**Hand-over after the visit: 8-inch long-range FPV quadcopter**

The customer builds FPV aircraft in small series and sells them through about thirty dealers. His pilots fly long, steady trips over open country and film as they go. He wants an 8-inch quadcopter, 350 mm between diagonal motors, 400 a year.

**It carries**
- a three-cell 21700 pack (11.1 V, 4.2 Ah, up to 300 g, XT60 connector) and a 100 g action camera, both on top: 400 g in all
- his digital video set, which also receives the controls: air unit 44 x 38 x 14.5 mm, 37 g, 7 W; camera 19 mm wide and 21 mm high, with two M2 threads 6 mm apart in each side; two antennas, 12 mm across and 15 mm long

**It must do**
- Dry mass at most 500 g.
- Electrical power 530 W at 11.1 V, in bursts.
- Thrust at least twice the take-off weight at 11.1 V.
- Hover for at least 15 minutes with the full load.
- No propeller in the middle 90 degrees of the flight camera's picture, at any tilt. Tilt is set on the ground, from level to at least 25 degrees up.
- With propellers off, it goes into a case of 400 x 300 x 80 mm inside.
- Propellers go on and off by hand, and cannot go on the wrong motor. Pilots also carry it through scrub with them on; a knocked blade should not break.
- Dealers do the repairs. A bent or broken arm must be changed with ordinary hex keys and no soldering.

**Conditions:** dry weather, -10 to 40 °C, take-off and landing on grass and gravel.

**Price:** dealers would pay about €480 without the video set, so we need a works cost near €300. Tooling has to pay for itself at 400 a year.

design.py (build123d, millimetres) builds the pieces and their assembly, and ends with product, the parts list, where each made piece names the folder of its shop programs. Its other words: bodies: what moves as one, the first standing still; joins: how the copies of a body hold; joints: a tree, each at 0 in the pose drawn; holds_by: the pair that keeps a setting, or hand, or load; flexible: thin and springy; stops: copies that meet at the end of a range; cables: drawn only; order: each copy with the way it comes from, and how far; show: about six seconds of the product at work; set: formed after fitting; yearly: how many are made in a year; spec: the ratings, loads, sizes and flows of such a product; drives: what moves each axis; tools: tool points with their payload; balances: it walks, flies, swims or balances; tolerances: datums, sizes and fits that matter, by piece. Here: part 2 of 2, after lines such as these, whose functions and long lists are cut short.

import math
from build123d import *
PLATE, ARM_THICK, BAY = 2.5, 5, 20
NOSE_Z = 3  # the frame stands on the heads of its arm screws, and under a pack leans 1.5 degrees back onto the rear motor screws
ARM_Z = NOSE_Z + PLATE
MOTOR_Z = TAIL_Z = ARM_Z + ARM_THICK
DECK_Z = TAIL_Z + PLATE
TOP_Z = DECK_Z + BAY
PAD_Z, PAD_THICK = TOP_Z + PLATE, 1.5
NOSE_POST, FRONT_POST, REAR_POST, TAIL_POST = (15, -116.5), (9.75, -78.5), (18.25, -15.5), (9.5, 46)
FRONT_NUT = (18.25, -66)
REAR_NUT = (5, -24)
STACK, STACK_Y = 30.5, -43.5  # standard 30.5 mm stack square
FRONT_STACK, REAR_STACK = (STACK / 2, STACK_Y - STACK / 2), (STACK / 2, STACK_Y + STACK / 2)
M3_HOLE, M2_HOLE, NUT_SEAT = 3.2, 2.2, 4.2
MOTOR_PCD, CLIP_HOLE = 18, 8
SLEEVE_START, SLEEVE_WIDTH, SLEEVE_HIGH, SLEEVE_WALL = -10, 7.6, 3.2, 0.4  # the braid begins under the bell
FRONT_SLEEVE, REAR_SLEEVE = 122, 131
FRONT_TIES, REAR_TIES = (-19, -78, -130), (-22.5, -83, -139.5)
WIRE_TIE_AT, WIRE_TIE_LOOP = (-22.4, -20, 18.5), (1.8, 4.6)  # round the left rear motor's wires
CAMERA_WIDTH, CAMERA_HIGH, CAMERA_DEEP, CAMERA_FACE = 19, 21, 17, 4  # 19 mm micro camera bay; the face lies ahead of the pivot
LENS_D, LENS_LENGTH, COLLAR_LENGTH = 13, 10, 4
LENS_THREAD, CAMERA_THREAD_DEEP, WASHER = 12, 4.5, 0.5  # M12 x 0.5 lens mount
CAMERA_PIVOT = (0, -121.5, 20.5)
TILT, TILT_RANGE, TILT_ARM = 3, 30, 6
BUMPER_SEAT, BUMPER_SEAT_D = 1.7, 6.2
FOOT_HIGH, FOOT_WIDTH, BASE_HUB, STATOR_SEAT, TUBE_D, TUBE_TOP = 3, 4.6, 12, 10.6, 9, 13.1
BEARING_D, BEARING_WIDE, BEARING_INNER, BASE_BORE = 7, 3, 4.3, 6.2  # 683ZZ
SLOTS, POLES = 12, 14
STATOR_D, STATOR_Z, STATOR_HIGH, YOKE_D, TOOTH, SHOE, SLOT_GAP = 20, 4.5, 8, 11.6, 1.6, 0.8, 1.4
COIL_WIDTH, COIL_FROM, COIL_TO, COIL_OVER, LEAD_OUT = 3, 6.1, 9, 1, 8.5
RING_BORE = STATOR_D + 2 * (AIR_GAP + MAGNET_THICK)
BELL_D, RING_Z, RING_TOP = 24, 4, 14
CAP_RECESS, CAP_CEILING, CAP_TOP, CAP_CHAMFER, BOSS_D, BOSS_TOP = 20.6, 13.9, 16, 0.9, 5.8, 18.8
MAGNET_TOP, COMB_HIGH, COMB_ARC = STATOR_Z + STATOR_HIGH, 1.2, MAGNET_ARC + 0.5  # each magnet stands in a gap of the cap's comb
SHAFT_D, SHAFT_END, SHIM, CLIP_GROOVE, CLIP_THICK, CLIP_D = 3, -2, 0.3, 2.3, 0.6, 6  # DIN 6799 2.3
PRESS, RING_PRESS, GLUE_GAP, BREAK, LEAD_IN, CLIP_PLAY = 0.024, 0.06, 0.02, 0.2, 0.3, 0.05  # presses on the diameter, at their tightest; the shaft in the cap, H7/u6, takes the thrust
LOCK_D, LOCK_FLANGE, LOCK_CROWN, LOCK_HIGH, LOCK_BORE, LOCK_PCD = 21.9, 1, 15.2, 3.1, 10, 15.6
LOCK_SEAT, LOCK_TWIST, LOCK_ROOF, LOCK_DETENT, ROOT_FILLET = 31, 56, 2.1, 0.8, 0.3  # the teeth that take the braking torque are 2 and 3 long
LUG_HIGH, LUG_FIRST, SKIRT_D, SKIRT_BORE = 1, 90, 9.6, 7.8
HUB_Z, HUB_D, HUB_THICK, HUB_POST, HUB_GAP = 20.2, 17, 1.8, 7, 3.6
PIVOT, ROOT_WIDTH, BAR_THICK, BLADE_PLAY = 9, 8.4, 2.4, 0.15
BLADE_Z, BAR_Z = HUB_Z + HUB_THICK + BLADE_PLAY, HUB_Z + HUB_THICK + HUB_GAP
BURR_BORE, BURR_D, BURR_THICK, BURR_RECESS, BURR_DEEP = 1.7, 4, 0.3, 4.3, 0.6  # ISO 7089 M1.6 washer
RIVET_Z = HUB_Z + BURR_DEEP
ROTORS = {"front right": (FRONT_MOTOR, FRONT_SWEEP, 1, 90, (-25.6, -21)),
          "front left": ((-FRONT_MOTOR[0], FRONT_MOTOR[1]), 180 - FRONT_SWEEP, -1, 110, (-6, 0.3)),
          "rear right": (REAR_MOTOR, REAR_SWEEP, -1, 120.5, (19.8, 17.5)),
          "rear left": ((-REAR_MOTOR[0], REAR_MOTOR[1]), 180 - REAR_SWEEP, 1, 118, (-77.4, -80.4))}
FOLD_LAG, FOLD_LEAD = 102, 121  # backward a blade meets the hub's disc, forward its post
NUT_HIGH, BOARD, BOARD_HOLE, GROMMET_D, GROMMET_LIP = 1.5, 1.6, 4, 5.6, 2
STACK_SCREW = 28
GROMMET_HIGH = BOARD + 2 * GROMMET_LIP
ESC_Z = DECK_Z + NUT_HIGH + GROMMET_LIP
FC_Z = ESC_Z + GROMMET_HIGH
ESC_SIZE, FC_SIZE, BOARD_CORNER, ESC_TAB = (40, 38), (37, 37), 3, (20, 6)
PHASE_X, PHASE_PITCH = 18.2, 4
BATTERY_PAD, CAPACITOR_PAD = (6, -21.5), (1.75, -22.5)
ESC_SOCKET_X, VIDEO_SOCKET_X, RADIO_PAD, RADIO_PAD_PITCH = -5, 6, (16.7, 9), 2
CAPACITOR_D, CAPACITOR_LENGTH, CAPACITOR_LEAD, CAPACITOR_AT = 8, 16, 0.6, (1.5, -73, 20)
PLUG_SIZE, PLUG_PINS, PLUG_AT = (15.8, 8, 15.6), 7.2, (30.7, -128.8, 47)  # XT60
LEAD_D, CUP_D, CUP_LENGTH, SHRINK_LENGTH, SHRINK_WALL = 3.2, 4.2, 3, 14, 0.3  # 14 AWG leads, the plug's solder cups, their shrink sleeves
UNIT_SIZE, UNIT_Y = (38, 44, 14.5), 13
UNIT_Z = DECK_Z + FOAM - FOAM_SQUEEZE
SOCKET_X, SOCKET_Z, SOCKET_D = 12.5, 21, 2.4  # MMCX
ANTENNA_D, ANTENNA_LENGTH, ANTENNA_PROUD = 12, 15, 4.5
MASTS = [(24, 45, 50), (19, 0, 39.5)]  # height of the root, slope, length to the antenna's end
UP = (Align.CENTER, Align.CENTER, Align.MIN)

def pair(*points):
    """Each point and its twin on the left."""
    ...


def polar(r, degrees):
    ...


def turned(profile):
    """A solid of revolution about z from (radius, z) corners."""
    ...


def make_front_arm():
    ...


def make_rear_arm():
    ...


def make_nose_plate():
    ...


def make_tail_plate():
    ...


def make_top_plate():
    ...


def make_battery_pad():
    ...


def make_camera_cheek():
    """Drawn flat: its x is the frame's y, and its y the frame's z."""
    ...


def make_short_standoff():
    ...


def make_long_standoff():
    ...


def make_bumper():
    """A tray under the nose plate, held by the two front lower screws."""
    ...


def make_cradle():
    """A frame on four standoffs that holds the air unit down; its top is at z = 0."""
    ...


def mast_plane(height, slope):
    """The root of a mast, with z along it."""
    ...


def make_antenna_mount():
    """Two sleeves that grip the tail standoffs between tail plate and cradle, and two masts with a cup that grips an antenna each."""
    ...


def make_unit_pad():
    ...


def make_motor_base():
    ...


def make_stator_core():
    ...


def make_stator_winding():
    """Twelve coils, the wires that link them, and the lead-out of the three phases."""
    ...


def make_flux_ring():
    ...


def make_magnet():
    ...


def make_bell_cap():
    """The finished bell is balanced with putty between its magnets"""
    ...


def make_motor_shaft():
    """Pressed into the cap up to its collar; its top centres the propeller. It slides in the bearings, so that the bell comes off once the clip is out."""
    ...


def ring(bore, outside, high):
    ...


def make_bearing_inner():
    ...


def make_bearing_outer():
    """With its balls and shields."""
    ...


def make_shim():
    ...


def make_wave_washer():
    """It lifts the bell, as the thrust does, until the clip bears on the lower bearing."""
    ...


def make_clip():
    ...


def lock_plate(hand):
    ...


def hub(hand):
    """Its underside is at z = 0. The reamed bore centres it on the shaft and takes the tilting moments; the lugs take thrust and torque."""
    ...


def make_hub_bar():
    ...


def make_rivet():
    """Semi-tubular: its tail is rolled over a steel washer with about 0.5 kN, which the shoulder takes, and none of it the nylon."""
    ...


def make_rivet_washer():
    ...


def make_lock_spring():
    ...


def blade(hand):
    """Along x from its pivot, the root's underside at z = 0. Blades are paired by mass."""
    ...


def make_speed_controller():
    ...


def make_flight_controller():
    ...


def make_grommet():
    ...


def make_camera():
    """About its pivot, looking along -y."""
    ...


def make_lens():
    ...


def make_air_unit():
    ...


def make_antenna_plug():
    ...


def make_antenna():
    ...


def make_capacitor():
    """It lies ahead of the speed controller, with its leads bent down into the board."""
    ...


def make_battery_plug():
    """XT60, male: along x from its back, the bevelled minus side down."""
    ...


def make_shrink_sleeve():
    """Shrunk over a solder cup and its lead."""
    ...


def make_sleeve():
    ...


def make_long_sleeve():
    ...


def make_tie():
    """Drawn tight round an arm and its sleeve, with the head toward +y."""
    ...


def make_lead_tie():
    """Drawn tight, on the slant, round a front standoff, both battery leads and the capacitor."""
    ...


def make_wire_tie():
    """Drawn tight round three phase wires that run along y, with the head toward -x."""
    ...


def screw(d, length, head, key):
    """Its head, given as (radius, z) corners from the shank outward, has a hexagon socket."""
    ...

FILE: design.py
def cap_screw(d, length):
    """ISO 4762"""
    r, key = {2: (1.9, 1.5), 3: (2.75, 2.5)}[d]
    return screw(d, length, [(d / 2, 0), (r, 0), (r, 0.9 * d), (r - 0.08 * d, d)], key)


def button_screw(length):
    """ISO 7380 M3"""
    return screw(3, length, [(1.5, 0), (2.85, 0), (2.85, 0.25), (2.6, 0.66), (2, 1.25), (1.2, 1.65)], 2)


def make_top_screw():
    """ISO 10642 M3x8"""
    return screw(3, 8, [(1.5, -1.86), (3.36, 0)], 2)


def make_lock_screw():
    """ISO 7045 M1.6x3"""
    return screw(1.6, 3, [(0.8, 0), (1.6, 0), (1.6, 0.55), (1, 1.3)], 1)


def make_camera_washer():
    """DIN 137 M2 wave washer"""
    return ring(M2_HOLE, 5, WASHER)


def make_press_nut():
    with BuildPart() as part:
        add(turned([(1.5, -0.9), (NUT_SEAT / 2, -0.9), (NUT_SEAT / 2, 0), (3.15, 0), (3.15, NUT_HIGH), (1.5, NUT_HIGH)]))
    return part.part


def make_stack_nut():
    """ISO 10511 M3"""
    with BuildPart() as part:
        with BuildSketch():
            RegularPolygon(2.75, 6, major_radius=False, rotation=30)
        extrude(amount=2.4)
        with Locations((0, 0, 2.4)):
            Cone(2.6, 2.2, 1.6, align=UP)
        Hole(1.5)
    return part.part


# Places

def at(x, y, z, turn=0):
    return Location((x, y, z), (0, 0, turn))


def from_below(x, y, z):
    return Location((x, y, z), (180, 0, 0))


def on_arm(rotor):
    """On top of the arm at the motor's axis, x pointing outward."""
    (x, y), sweep = ROTORS[rotor][:2]
    return at(x, y, MOTOR_Z, sweep)


def on_hub(rotor):
    (x, y), _, _, angle, _ = ROTORS[rotor]
    return at(x, y, MOTOR_Z, angle)


def on_bell(rotor):
    """Turned so that the hub's lugs lie in their seats."""
    return on_hub(rotor) * at(0, 0, 0, LUG_FIRST - ROTORS[rotor][2] * LOCK_SEAT)


def on_pivot(rotor, k):
    return on_hub(rotor) * at(0, 0, 0, 180 * k) * at(PIVOT, 0, BLADE_Z, ROTORS[rotor][4][k])


def ties(rotor):
    """The heads lie behind the front arms and ahead of the rear ones."""
    turn = 0 if rotor in ("front right", "rear left") else 180
    return [on_arm(rotor) * at(x, 0, 0, turn) for x in (FRONT_TIES if "front" in rotor else REAR_TIES)]


def hand_of(hand):
    return [rotor for rotor in ROTORS if ROTORS[rotor][2] == hand]


TURNED_OVER = Location((0, 0, 0), (180, 0, 0))
CAMERA = Location(CAMERA_PIVOT, (-TILT, 0, 0))
CAMERA_SCREWS = [CAMERA * Location((side * (CAMERA_WIDTH / 2 + PLATE), 0, z), (0, side * 90, 0)) for side in (1, -1) for z in (0, -TILT_ARM)]
STACK_SCREWS = pair(FRONT_STACK, REAR_STACK)

if __name__ == "__main__":
    front_arm, rear_arm, cheek, short, long = make_front_arm(), make_rear_arm(), make_camera_cheek(), make_short_standoff(), make_long_standoff()
    base, core, winding, flux_ring, magnet = make_motor_base(), make_stator_core(), make_stator_winding(), make_flux_ring(), make_magnet()
    cap, shaft, inner, outer, shim, clip = make_bell_cap(), make_motor_shaft(), make_bearing_inner(), make_bearing_outer(), make_shim(), make_clip()
    locks, hubs, blades = ({hand: make(hand) for hand in (1, -1)} for make in (lock_plate, hub, blade))
    bar, rivet, burr, spring, lock_screw, wave = make_hub_bar(), make_rivet(), make_rivet_washer(), make_lock_spring(), make_lock_screw(), make_wave_washer()
    braid, long_braid, tie, grommet, antenna, antenna_plug = make_sleeve(), make_long_sleeve(), make_tie(), make_grommet(), make_antenna(), make_antenna_plug()
    top_screw, press_nut, stack_nut, nose_screw, tail_screw = make_top_screw(), make_press_nut(), make_stack_nut(), button_screw(10), button_screw(8)
    arm_screw, post_screw, stack_screw, motor_screw, camera_screw = cap_screw(3, 12), cap_screw(3, 16), cap_screw(3, STACK_SCREW), cap_screw(2, 8), cap_screw(2, 6)
    blue_grommet, washer, bearing_z = make_grommet(), make_camera_washer(), (0, TUBE_TOP - BEARING_WIDE)

    assembly = Compound(children=[
        at(0, 0, TAIL_Z) * make_tail_plate(),  # Tail plate-1
        at(0, 0, NOSE_Z) * make_nose_plate(),  # Nose plate-1
        on_arm("front right") * at(0, 0, -ARM_THICK) * front_arm,  # Front arm-1
        on_arm("front left") * TURNED_OVER * front_arm,  # Front arm-2
        on_arm("rear right") * at(0, 0, -ARM_THICK) * rear_arm,  # Rear arm-1
        on_arm("rear left") * TURNED_OVER * rear_arm,  # Rear arm-2
        *[at(x, y, DECK_Z) * press_nut for x, y in pair(FRONT_NUT, REAR_NUT) + STACK_SCREWS],  # Press nut
        *[from_below(x, y, NOSE_Z) * arm_screw for x, y in pair(FRONT_NUT, REAR_NUT)],  # Arm screw
        *[from_below(x, y, NOSE_Z) * post_screw for x, y in pair(FRONT_POST, REAR_POST)],  # Post screw
        *[from_below(x, y, NOSE_Z) * stack_screw for x, y in STACK_SCREWS],  # Stack screw
        *[from_below(x, y, BUMPER_SEAT) * nose_screw for x, y in pair(NOSE_POST)],  # Nose screw
        *[from_below(x, y, TAIL_Z) * tail_screw for x, y in pair(TAIL_POST)],  # Tail screw
        *[at(x, y, DECK_Z) * short for x, y in pair(FRONT_POST, REAR_POST, TAIL_POST)],  # Short standoff
        *[at(x, y, ARM_Z) * long for x, y in pair(NOSE_POST)],  # Long standoff
        at(0, 0, 0) * make_bumper(),  # Bumper-1
        at(0, 0, TOP_Z) * make_top_plate(),  # Top plate-1
        *[at(x, y, PAD_Z) * top_screw for x, y in pair(NOSE_POST, FRONT_POST, REAR_POST, TAIL_POST)],  # Top screw
        at(0, 0, PAD_Z) * make_battery_pad(),  # Battery pad-1
        *[Plane.YZ.offset(x).location * cheek for x in (CAMERA_WIDTH / 2, -CAMERA_WIDTH / 2 - PLATE)],  # Camera cheek
        CAMERA * make_camera(),  # Camera-1
        CAMERA * Plane.XZ.offset(CAMERA_FACE + COLLAR_LENGTH).location * make_lens(),  # Lens-1
        *[place * washer for place in CAMERA_SCREWS],  # Camera washer
        *[place * at(0, 0, WASHER) * camera_screw for place in CAMERA_SCREWS],  # Camera screw
        at(0, STACK_Y, ESC_Z) * make_speed_controller(),  # Speed controller-1
        at(0, STACK_Y, FC_Z) * make_flight_controller(),  # Flight controller-1
        *[at(x, y, ESC_Z - GROMMET_LIP) * blue_grommet for x, y in STACK_SCREWS],  # Lower grommet
        *[at(x, y, FC_Z - GROMMET_LIP) * grommet for x, y in STACK_SCREWS],  # Upper grommet
        *[at(x, y, FC_Z + BOARD + GROMMET_LIP) * stack_nut for x, y in STACK_SCREWS],  # Stack nut
        Location(CAPACITOR_AT, (90, 0, 0)) * make_capacitor(),  # Capacitor-1
        Location((0, FRONT_POST[1], CAPACITOR_AT[2]), (45, 0, 0)) * make_lead_tie(),  # Lead tie-1
        Location(PLUG_AT) * make_battery_plug(),  # Battery plug-1
        Location(PLUG_AT) * Location((0, 0, PLUG_PINS / 2), (0, -90, 0)) * make_shrink_sleeve(),  # Plus sleeve-1
        Location(PLUG_AT) * Location((0, 0, -PLUG_PINS / 2), (0, -90, 0)) * make_shrink_sleeve(),  # Minus sleeve-1
        Location(WIRE_TIE_AT) * make_wire_tie(),  # Wire tie-1
        at(0, UNIT_Y, DECK_Z) * make_unit_pad(),  # Unit pad-1
        at(0, UNIT_Y, UNIT_Z) * make_air_unit(),  # Air unit-1
        at(0, 0, TOP_Z) * make_cradle(),  # Cradle-1
        at(0, 0, 0) * make_antenna_mount(),  # Antenna mount-1
        *[mast_plane(height, slope).offset(length - ANTENNA_LENGTH).location * antenna for height, slope, length in MASTS],  # Antenna
        *[Location((x, y, SOCKET_Z), (-90, 0, 0)) * antenna_plug for x, y in pair((SOCKET_X, UNIT_Y + UNIT_SIZE[1] / 2))],  # Antenna plug
        *[on_arm(r) * at(SLEEVE_START, 0, 0) * braid for r in ROTORS if "front" in r],  # Sleeve
        *[on_arm(r) * at(SLEEVE_START, 0, 0) * long_braid for r in ROTORS if "rear" in r],  # Long sleeve
        *[place * tie for r in ROTORS for place in ties(r)],  # Tie
        *[on_arm(r) * base for r in ROTORS],  # Motor base
        *[on_arm(r) * from_below(*polar(MOTOR_PCD / 2, 120 * k), -ARM_THICK) * motor_screw for r in ROTORS for k in range(3)],  # Motor screw
        *[on_arm(r) * at(0, 0, STATOR_Z) * core for r in ROTORS],  # Stator core
        *[on_arm(r) * at(0, 0, STATOR_Z) * winding for r in ROTORS],  # Stator winding
        *[on_arm(r) * at(0, 0, z) * outer for r in ROTORS for z in bearing_z],  # Bearing outer ring
        *[on_arm(r) * at(0, 0, z) * inner for r in ROTORS for z in bearing_z],  # Bearing inner ring
        *[on_bell(r) * shaft for r in ROTORS],  # Motor shaft
        *[on_bell(r) * at(0, 0, TUBE_TOP) * wave for r in ROTORS],  # Wave washer
        *[on_bell(r) * at(0, 0, -SHIM) * shim for r in ROTORS],  # Shim
        *[on_arm(r) * at(0, 0, -SHIM - CLIP_THICK) * clip for r in ROTORS],  # Clip
        *[on_bell(r) * cap for r in ROTORS],  # Bell cap
        *[on_bell(r) * at(0, 0, RING_Z) * flux_ring for r in ROTORS],  # Flux ring
        *[on_bell(r) * at(0, 0, STATOR_Z, k * 360 / POLES) * magnet for r in ROTORS for k in range(POLES)],  # Magnet
        *[on_bell(r) * at(0, 0, CAP_TOP) * locks[1] for r in hand_of(1)],  # Lock plate CCW
        *[on_bell(r) * at(0, 0, CAP_TOP) * locks[-1] for r in hand_of(-1)],  # Lock plate CW
        *[on_bell(r) * at(*polar(LOCK_PCD / 2, 120 * k), CAP_TOP + LOCK_FLANGE) * lock_screw for r in ROTORS for k in range(3)],  # Lock screw
        *[on_bell(r) * at(0, 0, CAP_TOP) * spring for r in ROTORS],  # Lock spring
        *[on_hub(r) * at(0, 0, HUB_Z) * hubs[1] for r in hand_of(1)],  # Hub CCW
        *[on_hub(r) * at(0, 0, HUB_Z) * hubs[-1] for r in hand_of(-1)],  # Hub CW
        *[on_hub(r) * at(0, 0, BAR_Z) * bar for r in ROTORS],  # Hub bar
        *[on_hub(r) * at(x, 0, RIVET_Z) * rivet for r in ROTORS for x in (PIVOT, -PIVOT)],  # Rivet
        *[on_hub(r) * at(x, 0, RIVET_Z - BURR_THICK) * burr for r in ROTORS for x in (PIVOT, -PIVOT)],  # Rivet washer
        *[on_pivot(r, k) * blades[1] for r in hand_of(1) for k in (0, 1)],  # Blade CCW
        *[on_pivot(r, k) * blades[-1] for r in hand_of(-1) for k in (0, 1)],  # Blade CW
    ])


# The product

ABOVE, BELOW = (0, 0, 1), (0, 0, -1)
RED, BLACK, WHITE, GREY, YELLOW = "#dc3a30 plastic", "#1c1c1e plastic", "#ecebe6 plastic", "#b5b5b2 plastic", "#e0a030 plastic"


def copies(name, count, first=1):
    return [f"{name}-{k}" for k in range(first, first + count)]


def rotor_copies(rotor):
    """The copies of one rotor, by kind."""
    n, hand = list(ROTORS).index(rotor), ROTORS[rotor][2]
    each = {"Motor base": 1, "Motor screw": 3, "Stator core": 1, "Stator winding": 1, "Bearing outer ring": 2, "Bearing inner ring": 2, "Motor shaft": 1, "Wave washer": 1, "Shim": 1, "Clip": 1,
            "Bell cap": 1, "Flux ring": 1, "Magnet": POLES, "Lock screw": 3, "Lock spring": 1, "Hub bar": 1, "Rivet": 2, "Rivet washer": 2, "Tie": 3}
    named = {kind: copies(kind, count, n * count + 1) for kind, count in each.items()}
    for kind, count in (("Lock plate", 1), ("Hub", 1), ("Blade", 2)):
        named[kind] = copies(f"{kind} {'CCW' if hand > 0 else 'CW'}", count, hand_of(hand).index(rotor) * count + 1)
    named["Arm"] = [f"{rotor.split()[0].title()} arm-{n % 2 + 1}"]
    named["Sleeve"] = [f"{'Sleeve' if 'front' in rotor else 'Long sleeve'}-{n % 2 + 1}"]
    return named


def spot(place, x=0, y=0, z=0):
    return [round(v, 3) for v in (place * Location((x, y, z))).position]


def put(what, way=None, travel=30, **more):
    step = {"put": what if isinstance(what, list) else [what], **more}
    return {**step, "from": list(way), "travel": travel} if way else step


def wire(d, finish, *points, start="frame"):
    """A cable through points; one of six numbers brings its own direction."""
    through = []
    for before, point, after in zip(points[:1] + points[:-1], points, points[1:] + points[-1:]):
        way = Vector(point[3:] or Vector(after[:3]) - Vector(before[:3])).normalized()
        through.append([start if not through else "frame", [round(v, 2) for v in point[:3]], [round(v, 3) for v in way]])
    return {"d": d, "finish": finish, "through": through}


def phase_pad(rotor, k):
    """Six pads lie along each side of the speed controller; k counts outward from the middle."""
    (x, y) = ROTORS[rotor][0]
    return math.copysign(PHASE_X, x), STACK_Y + math.copysign((k + 0.5) * PHASE_PITCH, y)


def phase_wire(rotor, k):
    """From the lead-out, through the sleeve, round the corner of the stack to its pad; the wire for the farthest pad runs outermost."""
    place, front, d = on_arm(rotor), "front" in rotor, 1.3
    side, fore = math.copysign(1, ROTORS[rotor][0][0]), -1 if front else 1
    inward = tuple(Vector(spot(place, -1)) - Vector(spot(place)))
    across, mouth = 1.8 * (k - 1) * side * fore, SLEEVE_START - (FRONT_SLEEVE if front else REAR_SLEEVE)
    x, y = phase_pad(rotor, k)
    out = 2 - k
    if front:
        bend = [(side * (19 + 1.3 * out), -72, 15.2 + 0.2 * out, -0.15 * side, 1, 0.5), (side * (19 + 1.1 * out), y - 6.5, 19 + 1.1 * out)]
    else:
        tied = (side * abs(WIRE_TIE_AT[0]), WIRE_TIE_AT[1], WIRE_TIE_AT[2] + d * (out - 1), 0, -1, 0.15)
        bend = [(side * (23 + 1.2 * out), -6 - out, 15 + 0.8 * out), tied, (side * (20.6 + 0.3 * out), y + 6.5, 19 + 1.1 * out)]
    return wire(d, (WHITE, BLACK, GREY)[k], (*spot(place, -LEAD_OUT, across, SLEEVE_HIGH / 2), *inward),
                (*spot(place, mouth + 4, across, SLEEVE_HIGH / 2), *inward), (*spot(place, mouth, across, SLEEVE_HIGH / 2 + 0.4), *inward[:2], 0.25),
                *bend, (x, y, ESC_Z + BOARD + d / 2))


bodies = {"frame": [], "camera": ["Camera-1", "Lens-1", *copies("Camera washer", 4), *copies("Camera screw", 4)]}
joins, joints, stops, drives, motor_steps, propeller_steps, phase_wires = [], [], [], [], [], [], []
for rotor, ((x, y), heading, hand, _, folds) in ROTORS.items():
    c = rotor_copies(rotor)
    one = {kind: names[0] for kind, names in c.items()}
    bodies[rotor] = [name for kind in ("Bearing inner ring", "Motor shaft", "Wave washer", "Shim", "Clip", "Bell cap", "Flux ring", "Magnet", "Lock plate", "Lock screw", "Lock spring",
                                       "Hub", "Hub bar", "Rivet", "Rivet washer") for name in c[kind]]
    joints.append({"name": rotor, "type": "hinge", "on": "frame", "moves": rotor, "at": [x, y, MOTOR_Z], "axis": [0, 0, hand]})
    drives.append({"joint": rotor, "by": [one["Stator core"], one["Flux ring"]], "rated": 0.03, "peak": 0.09, "speed": 63600, "brake": False})
    for k, name in enumerate(c["Blade"]):
        fold = f"{rotor} blade {k + 1}"
        bodies[fold] = [name]
        ends = [round(end - hand * folds[k], 1) for end in (-FOLD_LAG, FOLD_LEAD)]
        joints.append({"name": fold, "type": "hinge", "on": rotor, "moves": fold, "at": spot(on_pivot(rotor, k)), "axis": [0, 0, hand], "range": ends,
                       "after": {f"{rotor} blade {2 - k}": round(-hand * folds[1 - k], 1)}})
        stops += [{"joint": fold, "at": end, "between": [name, one["Hub"]]} for end in ends]
    joins += [[one["Stator core"], one["Motor base"], "glue"], [one["Motor shaft"], one["Bell cap"], "press"], [one["Flux ring"], one["Bell cap"], "press"],
              [one["Clip"], one["Motor shaft"], "snap"], *[[name, one["Motor base"], "press"] for name in c["Bearing outer ring"]], [one["Lock spring"], one["Bell cap"], "clamp"],
              [one["Hub"], one["Lock plate"], "snap"],  # a bayonet: nothing bends, the spring lifts the lugs behind their detents
              *[[name, one["Motor shaft"], "press"] for name in c["Bearing inner ring"]],
              *[[name, one["Flux ring"], "glue"] for name in c["Magnet"]], *[[name, held, "stake"] for name, under in zip(c["Rivet"], c["Rivet washer"]) for held in (under, one["Hub"], one["Hub bar"])],
              *[[name, one[held], "tie"] for name in c["Tie"] for held in ("Arm", "Sleeve")]]
    motor_steps += [
        {"group": f"{rotor} bell", "steps": [put(one["Bell cap"]), put(one["Motor shaft"], BELOW), put(one["Flux ring"], BELOW), put(c["Magnet"], BELOW), put(one["Wave washer"], BELOW),
                                            put(one["Lock plate"], ABOVE), put(c["Lock screw"], ABOVE)]},
        {"group": f"{rotor} motor", "steps": [put(one["Motor base"]), put([c["Bearing outer ring"][0], c["Bearing inner ring"][0]], BELOW),
                                             put([c["Bearing outer ring"][1], c["Bearing inner ring"][1]], ABOVE), put([one["Stator core"], one["Stator winding"]], ABOVE),
                                             put(f"@{rotor} bell", ABOVE), put(one["Shim"], BELOW), put(one["Clip"], (*polar(-1, heading), 0))]},
        put(f"@{rotor} motor", ABOVE), put(c["Motor screw"], BELOW), put(one["Sleeve"], ABOVE), put(c["Tie"], in_place="tied")]
    propeller_steps += [
        put(one["Lock spring"], ABOVE),
        {"group": f"{rotor} propeller", "steps": [put(one["Hub"]), put(c["Rivet washer"], BELOW), put(c["Blade"], ABOVE), put(one["Hub bar"], ABOVE), put(c["Rivet"], ABOVE)]},
        put(f"@{rotor} propeller", ABOVE, turn={"at": [x, y, MOTOR_Z], "axis": [0, 0, hand], "angle": LOCK_TWIST})]
    phase_wires += [phase_wire(rotor, k) for k in range(3)]

CARBON = {"material": "phenolic laminate", "finish": "#2e2f31 plastic"}
ARM_PLATE = {"material": "aluminium 7075-T6", "finish": "#2e2f31 anodised aluminium"}
PRINTED = {"material": "PA12", "finish": "black plastic"}
NYLON = {"material": "PA6-GF30", "finish": "#303134 plastic"}
STATOR = "wound stator 2008, 12 slots, 1200 KV, 0.14 ohm, 11.1 V 12 A"  # wound to suit this propeller on three cells
CAMERA_UNIT = "digital FPV camera 19 mm with lens, fed by the air unit"
ESC_TOP, FC_TOP = ESC_Z + BOARD, FC_Z + BOARD
UNIT_FRONT, UNIT_BACK = UNIT_Y - UNIT_SIZE[1] / 2, UNIT_Y + UNIT_SIZE[1] / 2
SOCKETS_Y = STACK_Y + FC_SIZE[1] / 2 - 0.5
UNFOLDED = {f"{rotor} blade {k + 1}": round(-hand * folds[k], 1) for rotor, (_, _, hand, _, folds) in ROTORS.items() for k in (0, 1)}

product = {
    "name": "8-inch long-range FPV quadcopter",
    "yearly": 400,
    "pieces": {
        "Front arm": {"folder": "front_arm", **ARM_PLATE},
        "Rear arm": {"folder": "rear_arm", **ARM_PLATE},
        "Nose plate": {"folder": "nose_plate", **CARBON},
        "Tail plate": {"folder": "tail_plate", **CARBON},
        "Top plate": {"folder": "top_plate", **CARBON, "finish": "#48484a plastic"},
        "Camera cheek": {"folder": "camera_cheek", **CARBON},
        "Short standoff": {"folder": "short_standoff", "material": "aluminium 6061-T6", "finish": "#55565a aluminium"},
        "Long standoff": {"folder": "long_standoff", "material": "aluminium 6061-T6", "finish": "#55565a aluminium"},
        "Battery pad": {"folder": "battery_pad", "material": "rubber EPDM", "finish": "black rubber"},
        "Unit pad": {"folder": "unit_pad", "material": "foam", "finish": "black rubber"},
        "Bumper": {"folder": "bumper", **PRINTED, "finish": "#f07814 plastic"},
        "Cradle": {"folder": "cradle", **PRINTED},
        "Antenna mount": {"folder": "antenna_mount", **PRINTED},
        "Motor base": {"folder": "motor_base", "material": "aluminium 6061-T6", "finish": "aluminium"},
        "Bell cap": {"folder": "bell_cap", "material": "aluminium 6061-T6", "finish": "aluminium"},
        "Flux ring": {"folder": "flux_ring", "material": "free-cutting steel 11SMnPb30", "finish": "#c8cacc nickel"},
        "Motor shaft": {"folder": "motor_shaft", "material": "stainless steel 420", "finish": "stainless steel"},
        "Lock plate CCW": {"folder": "lock_plate_ccw", **NYLON},
        "Lock plate CW": {"folder": "lock_plate_cw", **NYLON},
        "Lock spring": {"folder": "lock_spring", "material": "stainless steel 304", "finish": "stainless steel", "flexible": True},
        "Hub CCW": {"folder": "hub_ccw", **NYLON},
        "Hub CW": {"folder": "hub_cw", **NYLON},
        "Hub bar": {"folder": "hub_bar", **NYLON},
        "Rivet": {"folder": "rivet", "material": "stainless steel 304", "finish": "stainless steel", "set": True},
        "Blade CCW": {"folder": "blade_ccw", **NYLON},
        "Blade CW": {"folder": "blade_cw", **NYLON},
        "Speed controller": {"folder": "speed_controller", "material": "FR4", "finish": "black plastic"},
        "Flight controller": {"folder": "flight_controller", "material": "FR4", "finish": "black plastic"},
        "Stator core": {"bought": STATOR, "material": "electrical steel M270-35A", "finish": "#3f6b55 paint", "grams": 8.5},
        "Stator winding": {"bought": STATOR, "material": "copper", "finish": "copper", "grams": 4},
        "Magnet": {"bought": "arc magnet N48SH 3.9 x 1 x 8", "material": "neodymium", "finish": "nickel", "grams": 0.22},
        "Bearing outer ring": {"bought": "BEARING 683"},
        "Bearing inner ring": {"bought": "BEARING 683"},
        "Shim": {"bought": "shim washer 3 x 4.3 x 0.3", "material": "brass C260", "finish": "brass", "grams": 0.02},
        "Wave washer": {"bought": "bearing preload wave washer 3.2 x 4.6 x 0.09, 0.75 free, 3 N at 0.4", "material": "stainless spring steel 301", "finish": "stainless steel", "grams": 0.01},
        "Rivet washer": {"bought": "plain washer 1.7 x 4 x 0.3, stainless", "material": "stainless steel 304", "finish": "stainless steel", "grams": 0.025},
        "Clip": {"bought": "DIN6799 2.3"},
        "Press nut": {"bought": "CLINCH M3"},
        # All screws are steel, the brass-coloured ones plated; frame, motor and lock screws go in with medium thread lock
        "Arm screw": {"bought": "ISO4762 M3x12", "finish": "brass"},
        "Post screw": {"bought": "ISO4762 M3x16", "finish": "brass"},
        "Stack screw": {"bought": f"socket cap stack screw M3 x {STACK_SCREW}, threaded to the head, class 12.9", "material": "alloy steel 42CrMo4", "finish": "blackened steel", "grams": 1.7,
                        "threads": [{"male": True, "d": 3, "pitch": 0.5, "from": [0, 0, 0], "to": [0, 0, -STACK_SCREW]}]},
        "Nose screw": {"bought": "ISO7380 M3x10", "finish": "brass"},
        "Tail screw": {"bought": "ISO7380 M3x8", "finish": "brass"},
        "Top screw": {"bought": "ISO10642 M3x8", "finish": "#e8d9a0 brass"},
        "Motor screw": {"bought": "ISO4762 M2x8", "finish": "blackened steel"},
        "Camera screw": {"bought": "ISO4762 M2x6", "finish": "blackened steel"},
        "Camera washer": {"bought": "DIN137 M2", "finish": "blackened steel"},
        "Lock screw": {"bought": "ISO7045 M1.6x3", "finish": "blackened steel"},
        "Stack nut": {"bought": "ISO10511 M3", "finish": "blackened steel"},
        "Lower grommet": {"bought": "stack grommet M3 for a 4 mm hole, blue", "material": "silicone", "finish": "#34507f rubber", "grams": 0.1},
        "Upper grommet": {"bought": "stack grommet M3 for a 4 mm hole, red", "material": "silicone", "finish": "#b3221f rubber", "grams": 0.1},
        "Camera": {"bought": CAMERA_UNIT, "material": "aluminium", "finish": "#8d8f92 paint", "grams": 6.2,
                   "threads": [{"male": False, "d": 2, "pitch": 0.4, "from": [side * CAMERA_WIDTH / 2, 0, z], "to": [side * (CAMERA_WIDTH / 2 - CAMERA_THREAD_DEEP), 0, z]}
                               for side in (1, -1) for z in (0, -TILT_ARM)]
                   + [{"male": False, "d": LENS_THREAD, "pitch": 0.5, "from": [0, -CAMERA_FACE - COLLAR_LENGTH, 0], "to": [0, -CAMERA_FACE, 0]}]},
        "Lens": {"bought": CAMERA_UNIT, "material": "glass", "finish": "black plastic", "grams": 2,
                 "threads": [{"male": True, "d": LENS_THREAD, "pitch": 0.5, "from": [0, 0, 0], "to": [0, 0, 1 - COLLAR_LENGTH]}]},
        "Air unit": {"bought": "digital FPV air unit, 5.8 GHz video transmitter and radio control receiver with S.Bus output, 7.4 to 17.6 V 7 W", "material": "aluminium", "finish": "#d5d5d2 paint", "grams": 37},
        "Antenna": {"bought": "5.8 GHz LHCP antenna 12 x 15 on coax", "material": "ABS", "finish": "#38393b plastic", "grams": 2.5},
        "Antenna plug": {"bought": "MMCX right-angle plug", "material": "brass", "finish": "nickel", "grams": 0.6},  # sold crimped on the antenna's coax
        "Capacitor": {"bought": "low-ESR electrolytic capacitor 470 uF 25 V, 8 x 16", "material": "aluminium", "finish": "#6b2a38 plastic", "grams": 1.4},
        "Battery plug": {"bought": "XT60 male battery plug, 60 A", "material": "PA6", "finish": "#f0c02c plastic", "grams": 3.5},
        "Plus sleeve": {"bought": "heat-shrink tube 5 x 14, red", "material": "LDPE", "finish": "#d8605a plastic", "grams": 0.05},
        "Minus sleeve": {"bought": "heat-shrink tube 5 x 14, black", "material": "LDPE", "finish": "black plastic", "grams": 0.05},
        "Sleeve": {"bought": f"braided polyester sleeve 6 mm x {FRONT_SLEEVE}", "material": "fabric", "finish": "black fabric", "grams": 0.5},
        "Long sleeve": {"bought": f"braided polyester sleeve 6 mm x {REAR_SLEEVE}", "material": "fabric", "finish": "black fabric", "grams": 0.55},
        "Wire tie": {"bought": "nylon cable tie 2 x 80, trimmed short", "material": "PA6", "finish": "black plastic", "grams": 0.06},
        "Tie": {"bought": "nylon cable tie 2 x 80, trimmed", "material": "PA6", "finish": "black plastic", "grams": 0.1},
        "Lead tie": {"bought": "nylon cable tie 2 x 100, trimmed", "material": "PA6", "finish": "black plastic", "grams": 0.15},
    },
    "bodies": bodies,

    "joins": [*joins, *[[name, "Tail plate-1", "press"] for name in copies("Press nut", 8)],
              *[[name, "Speed controller-1", "snap"] for name in copies("Lower grommet", 4)], *[[name, "Flight controller-1", "snap"] for name in copies("Upper grommet", 4)],
              *[[name, "Antenna mount-1", "press"] for name in copies("Antenna", 2) + copies("Short standoff", 2, 5)],
              *[[name, "Nose plate-1", "press"] for name in copies("Camera cheek", 2)],
              *[[name, "Battery plug-1", "press"] for name in ("Plus sleeve-1", "Minus sleeve-1")],  # shrunk on
              *[[name, "Air unit-1", "press"] for name in copies("Antenna plug", 2)],  # an MMCX coupling, held by its own snap ring
              ["Battery pad-1", "Top plate-1", "glue"], ["Unit pad-1", "Tail plate-1", "glue"],  # adhesive tape
              ["Capacitor-1", "Speed controller-1", "solder"], ["Lead tie-1", "Short standoff-2", "tie"], ["Lead tie-1", "Capacitor-1", "tie"]],
    "joints": [*joints, {"name": "camera tilt", "type": "hinge", "on": "frame", "moves": "camera", "at": list(CAMERA_PIVOT), "axis": [-1, 0, 0],
                         "range": [-TILT, TILT_RANGE - TILT], "holds_by": ["Camera-1", "Camera cheek-1"]}],  # set with the four screws slack, then clamped
    "stops": [*stops, *[{"joint": "camera tilt", "at": end, "between": ["Camera screw-2", "Camera cheek-1"]} for end in (-TILT, TILT_RANGE - TILT)]],
    "drives": drives,
    "tools": [{"on": "Battery pad-1", "at": [0, 0, PAD_Z + PAD_THICK], "payload_kg": 0.4}],  # a 300 g pack, strapped on, and a 100 g action camera
    "balances": True,
    # Rails: the pack, 9 to 12.6 V, comes through the XT60 plug and two 14 AWG leads to the speed controller, across whose pads the capacitor lies; this path is sized for 48 A, 12 A a motor.
    # At full throttle the winding would take 12.5 A a motor on 11.1 V, and 15.3 A on 12.6 V, 61 A in all; the flight controller holds the pack to 533 W, which is 12 A a motor at 10,600 rpm on 11.1 V.
    # Two 1 milliohm shunts in parallel lie in the minus lead; an amplifier reads them through Kelvin taps at their pads and gives 25 mV an ampere.
    # The speed controller makes 3.3 V, 0.1 A for its four processors. Each motor has three phase wires from its own bridge; back-EMF is its encoder, and the bridge slows it.
    # The eight-wire harness takes the pack's voltage up to the flight controller (1 A at most), with the current sense, and four throttle signals down.
    # The flight controller makes 5 V, and from it 3.3 V (0.15 A) for its processor, gyro, barometer and log memory; two diodes keep USB and pack apart, and a TVS array guards the USB socket.
    # The six-wire harness feeds the air unit with the pack's voltage (0.8 A at most) and a serial pair; the air unit feeds the camera through its coax.
    # The air unit is the control receiver too: its two antennas stand clear of the frame on the masts, and the harness's last pair brings the sticks' S.Bus signal.
    # Stop: the radio's arming switch, or loss of signal, ends the throttle signals; the plug is the only isolator.
    # There is no fuse, since one that blew would drop the aircraft; the flight controller measures the pack's volts and amperes and warns the pilot.
    "cables": [
        *phase_wires,
        wire(LEAD_D, RED, (-BATTERY_PAD[0], STACK_Y + BATTERY_PAD[1], ESC_TOP + 1.6, 0.1, -1, 0), (-4.6, -79, 19.7), (-4, -92, 22.5), (-1.8, -103, 32.5), (2, -114, 44.5),
             *[(PLUG_AT[0] - back, PLUG_AT[1], PLUG_AT[2] + PLUG_PINS / 2, 1, 0, 0) for back in (SHRINK_LENGTH, CUP_LENGTH)]),
        wire(LEAD_D, BLACK, (BATTERY_PAD[0], STACK_Y + BATTERY_PAD[1], ESC_TOP + 1.6, -0.2, -1, 0.9), (2.5, -75, 26.3), (-3, -90, 29), (-3.5, -103, 38), (-0.5, -117, 42),
             *[(PLUG_AT[0] - back, PLUG_AT[1], PLUG_AT[2] - PLUG_PINS / 2, 1, 0, 0) for back in (SHRINK_LENGTH, CUP_LENGTH)]),
        *[wire(0.7, (RED, BLACK, WHITE)[min(k, 2)], (x, SOCKETS_Y, ESC_TOP + 1.5, 0, 1, 0), (x, SOCKETS_Y + GROMMET_HIGH / 2, (ESC_TOP + FC_TOP) / 2 + 1.5, 0, 0, 1), (x, SOCKETS_Y, FC_TOP + 1.5, 0, -1, 0))
          for k in range(8) for x in [ESC_SOCKET_X + 3.5 - k]],
        *[wire(0.7, (RED, BLACK, WHITE, GREY, BLACK, YELLOW)[k], (x, SOCKETS_Y, FC_TOP + 1.5, 0, 1, 0), (x, -17, 27.5, 0, 1, 0), (x, UNIT_FRONT, 24, 0, 1, 0))
          for k in range(6) for x in [VIDEO_SOCKET_X + 2.5 - k]],
        wire(1.6, BLACK, (*spot(CAMERA, 3, CAMERA_DEEP - CAMERA_FACE, 0), 0, 1, 0), (6, -98, 17), (7, -90, 24), (4.8, -79, 30), (0, -65, 30.5), (0, -24, 30.5), (-4, UNIT_FRONT, 25, 0, 1, 0), start="camera"),
        *[wire(1.4, BLACK, (side * (SOCKET_X - 1.8), UNIT_BACK + 2.8, SOCKET_Z, -side, 0.1, -0.3),
               (*spot(mast_plane(height, slope).location, 0.75 * side, 0, -3), 0, *polar(1, slope)), (*spot(mast_plane(height, slope).location, 0, 0, length - ANTENNA_LENGTH), 0, *polar(1, slope)))
          for side, (height, slope, length) in zip((1, -1), MASTS)],
    ],
    "order": [
        put("Tail plate-1"), put(copies("Press nut", 8), ABOVE), *[put([f"Front arm-{k}", f"Rear arm-{k}"], BELOW) for k in (1, 2)], put("Nose plate-1", BELOW),
        put(copies("Arm screw", 4), BELOW), put(copies("Stack screw", 4), BELOW), put(copies("Short standoff", 6) + copies("Long standoff", 2), ABOVE),
        put(copies("Post screw", 4) + copies("Tail screw", 2), BELOW), put("Bumper-1", BELOW), put(copies("Nose screw", 2), BELOW),
        *motor_steps,
        {"group": "lower board", "steps": [put("Speed controller-1"), put("Capacitor-1", ABOVE), put(copies("Lower grommet", 4), ABOVE, 10)]}, put("@lower board", ABOVE),
        put("Battery plug-1", ABOVE), put(["Plus sleeve-1", "Minus sleeve-1"], (-1, 0, 0), 10), put(["Lead tie-1", "Wire tie-1"], in_place="tied"),
        {"group": "upper board", "steps": [put("Flight controller-1"), put(copies("Upper grommet", 4), ABOVE, 10)]}, put("@upper board", ABOVE), put(copies("Stack nut", 4), ABOVE),
        {"group": "camera", "steps": [put(["Camera-1", "Lens-1"]), put("Camera cheek-1", (1, 0, 0)), put("Camera cheek-2", (-1, 0, 0)),
                                      *[put(copies(name, 2, first), (side, 0, 0)) for name in ("Camera washer", "Camera screw") for first, side in ((1, 1), (3, -1))]]}, put("@camera", ABOVE, 40),
        put("Antenna mount-1", ABOVE), *[put(f"Antenna-{k + 1}", (0, *polar(1, slope))) for k, (_, slope, _) in enumerate(MASTS)],
        put("Unit pad-1", ABOVE), {"group": "video", "steps": [put("Air unit-1"), put(copies("Antenna plug", 2), (0, 1, 0))]}, put("@video", ABOVE), put("Cradle-1", ABOVE),
        put("Top plate-1", ABOVE), put(copies("Top screw", 8), ABOVE), put("Battery pad-1", ABOVE),  # the battery plug is first fed up through the front window
        *propeller_steps,
    ],
    "show": [{"move": {"camera tilt": 20}, "seconds": 1}, {"move": {**UNFOLDED, **{rotor: 720 for rotor in ROTORS}}, "seconds": 2},
             {"move": {rotor: 4320 for rotor in ROTORS}, "seconds": 3, "steady": True}],
    "tolerances": {"Flux ring": {"features": [{"at": [RING_BORE / 2, 0, (RING_TOP - RING_Z) / 2], "size": "H7"}]},  # the ring stays tight on the cap in frost
                   "Bell cap": {"features": [{"at": [round((RING_BORE + RING_PRESS) / 2, 2), 0, (MAGNET_TOP + RING_TOP) / 2], "size": "h7"}]}},
    "spec": {"grams": 430, "volts": 11.1, "watts": 530},
}
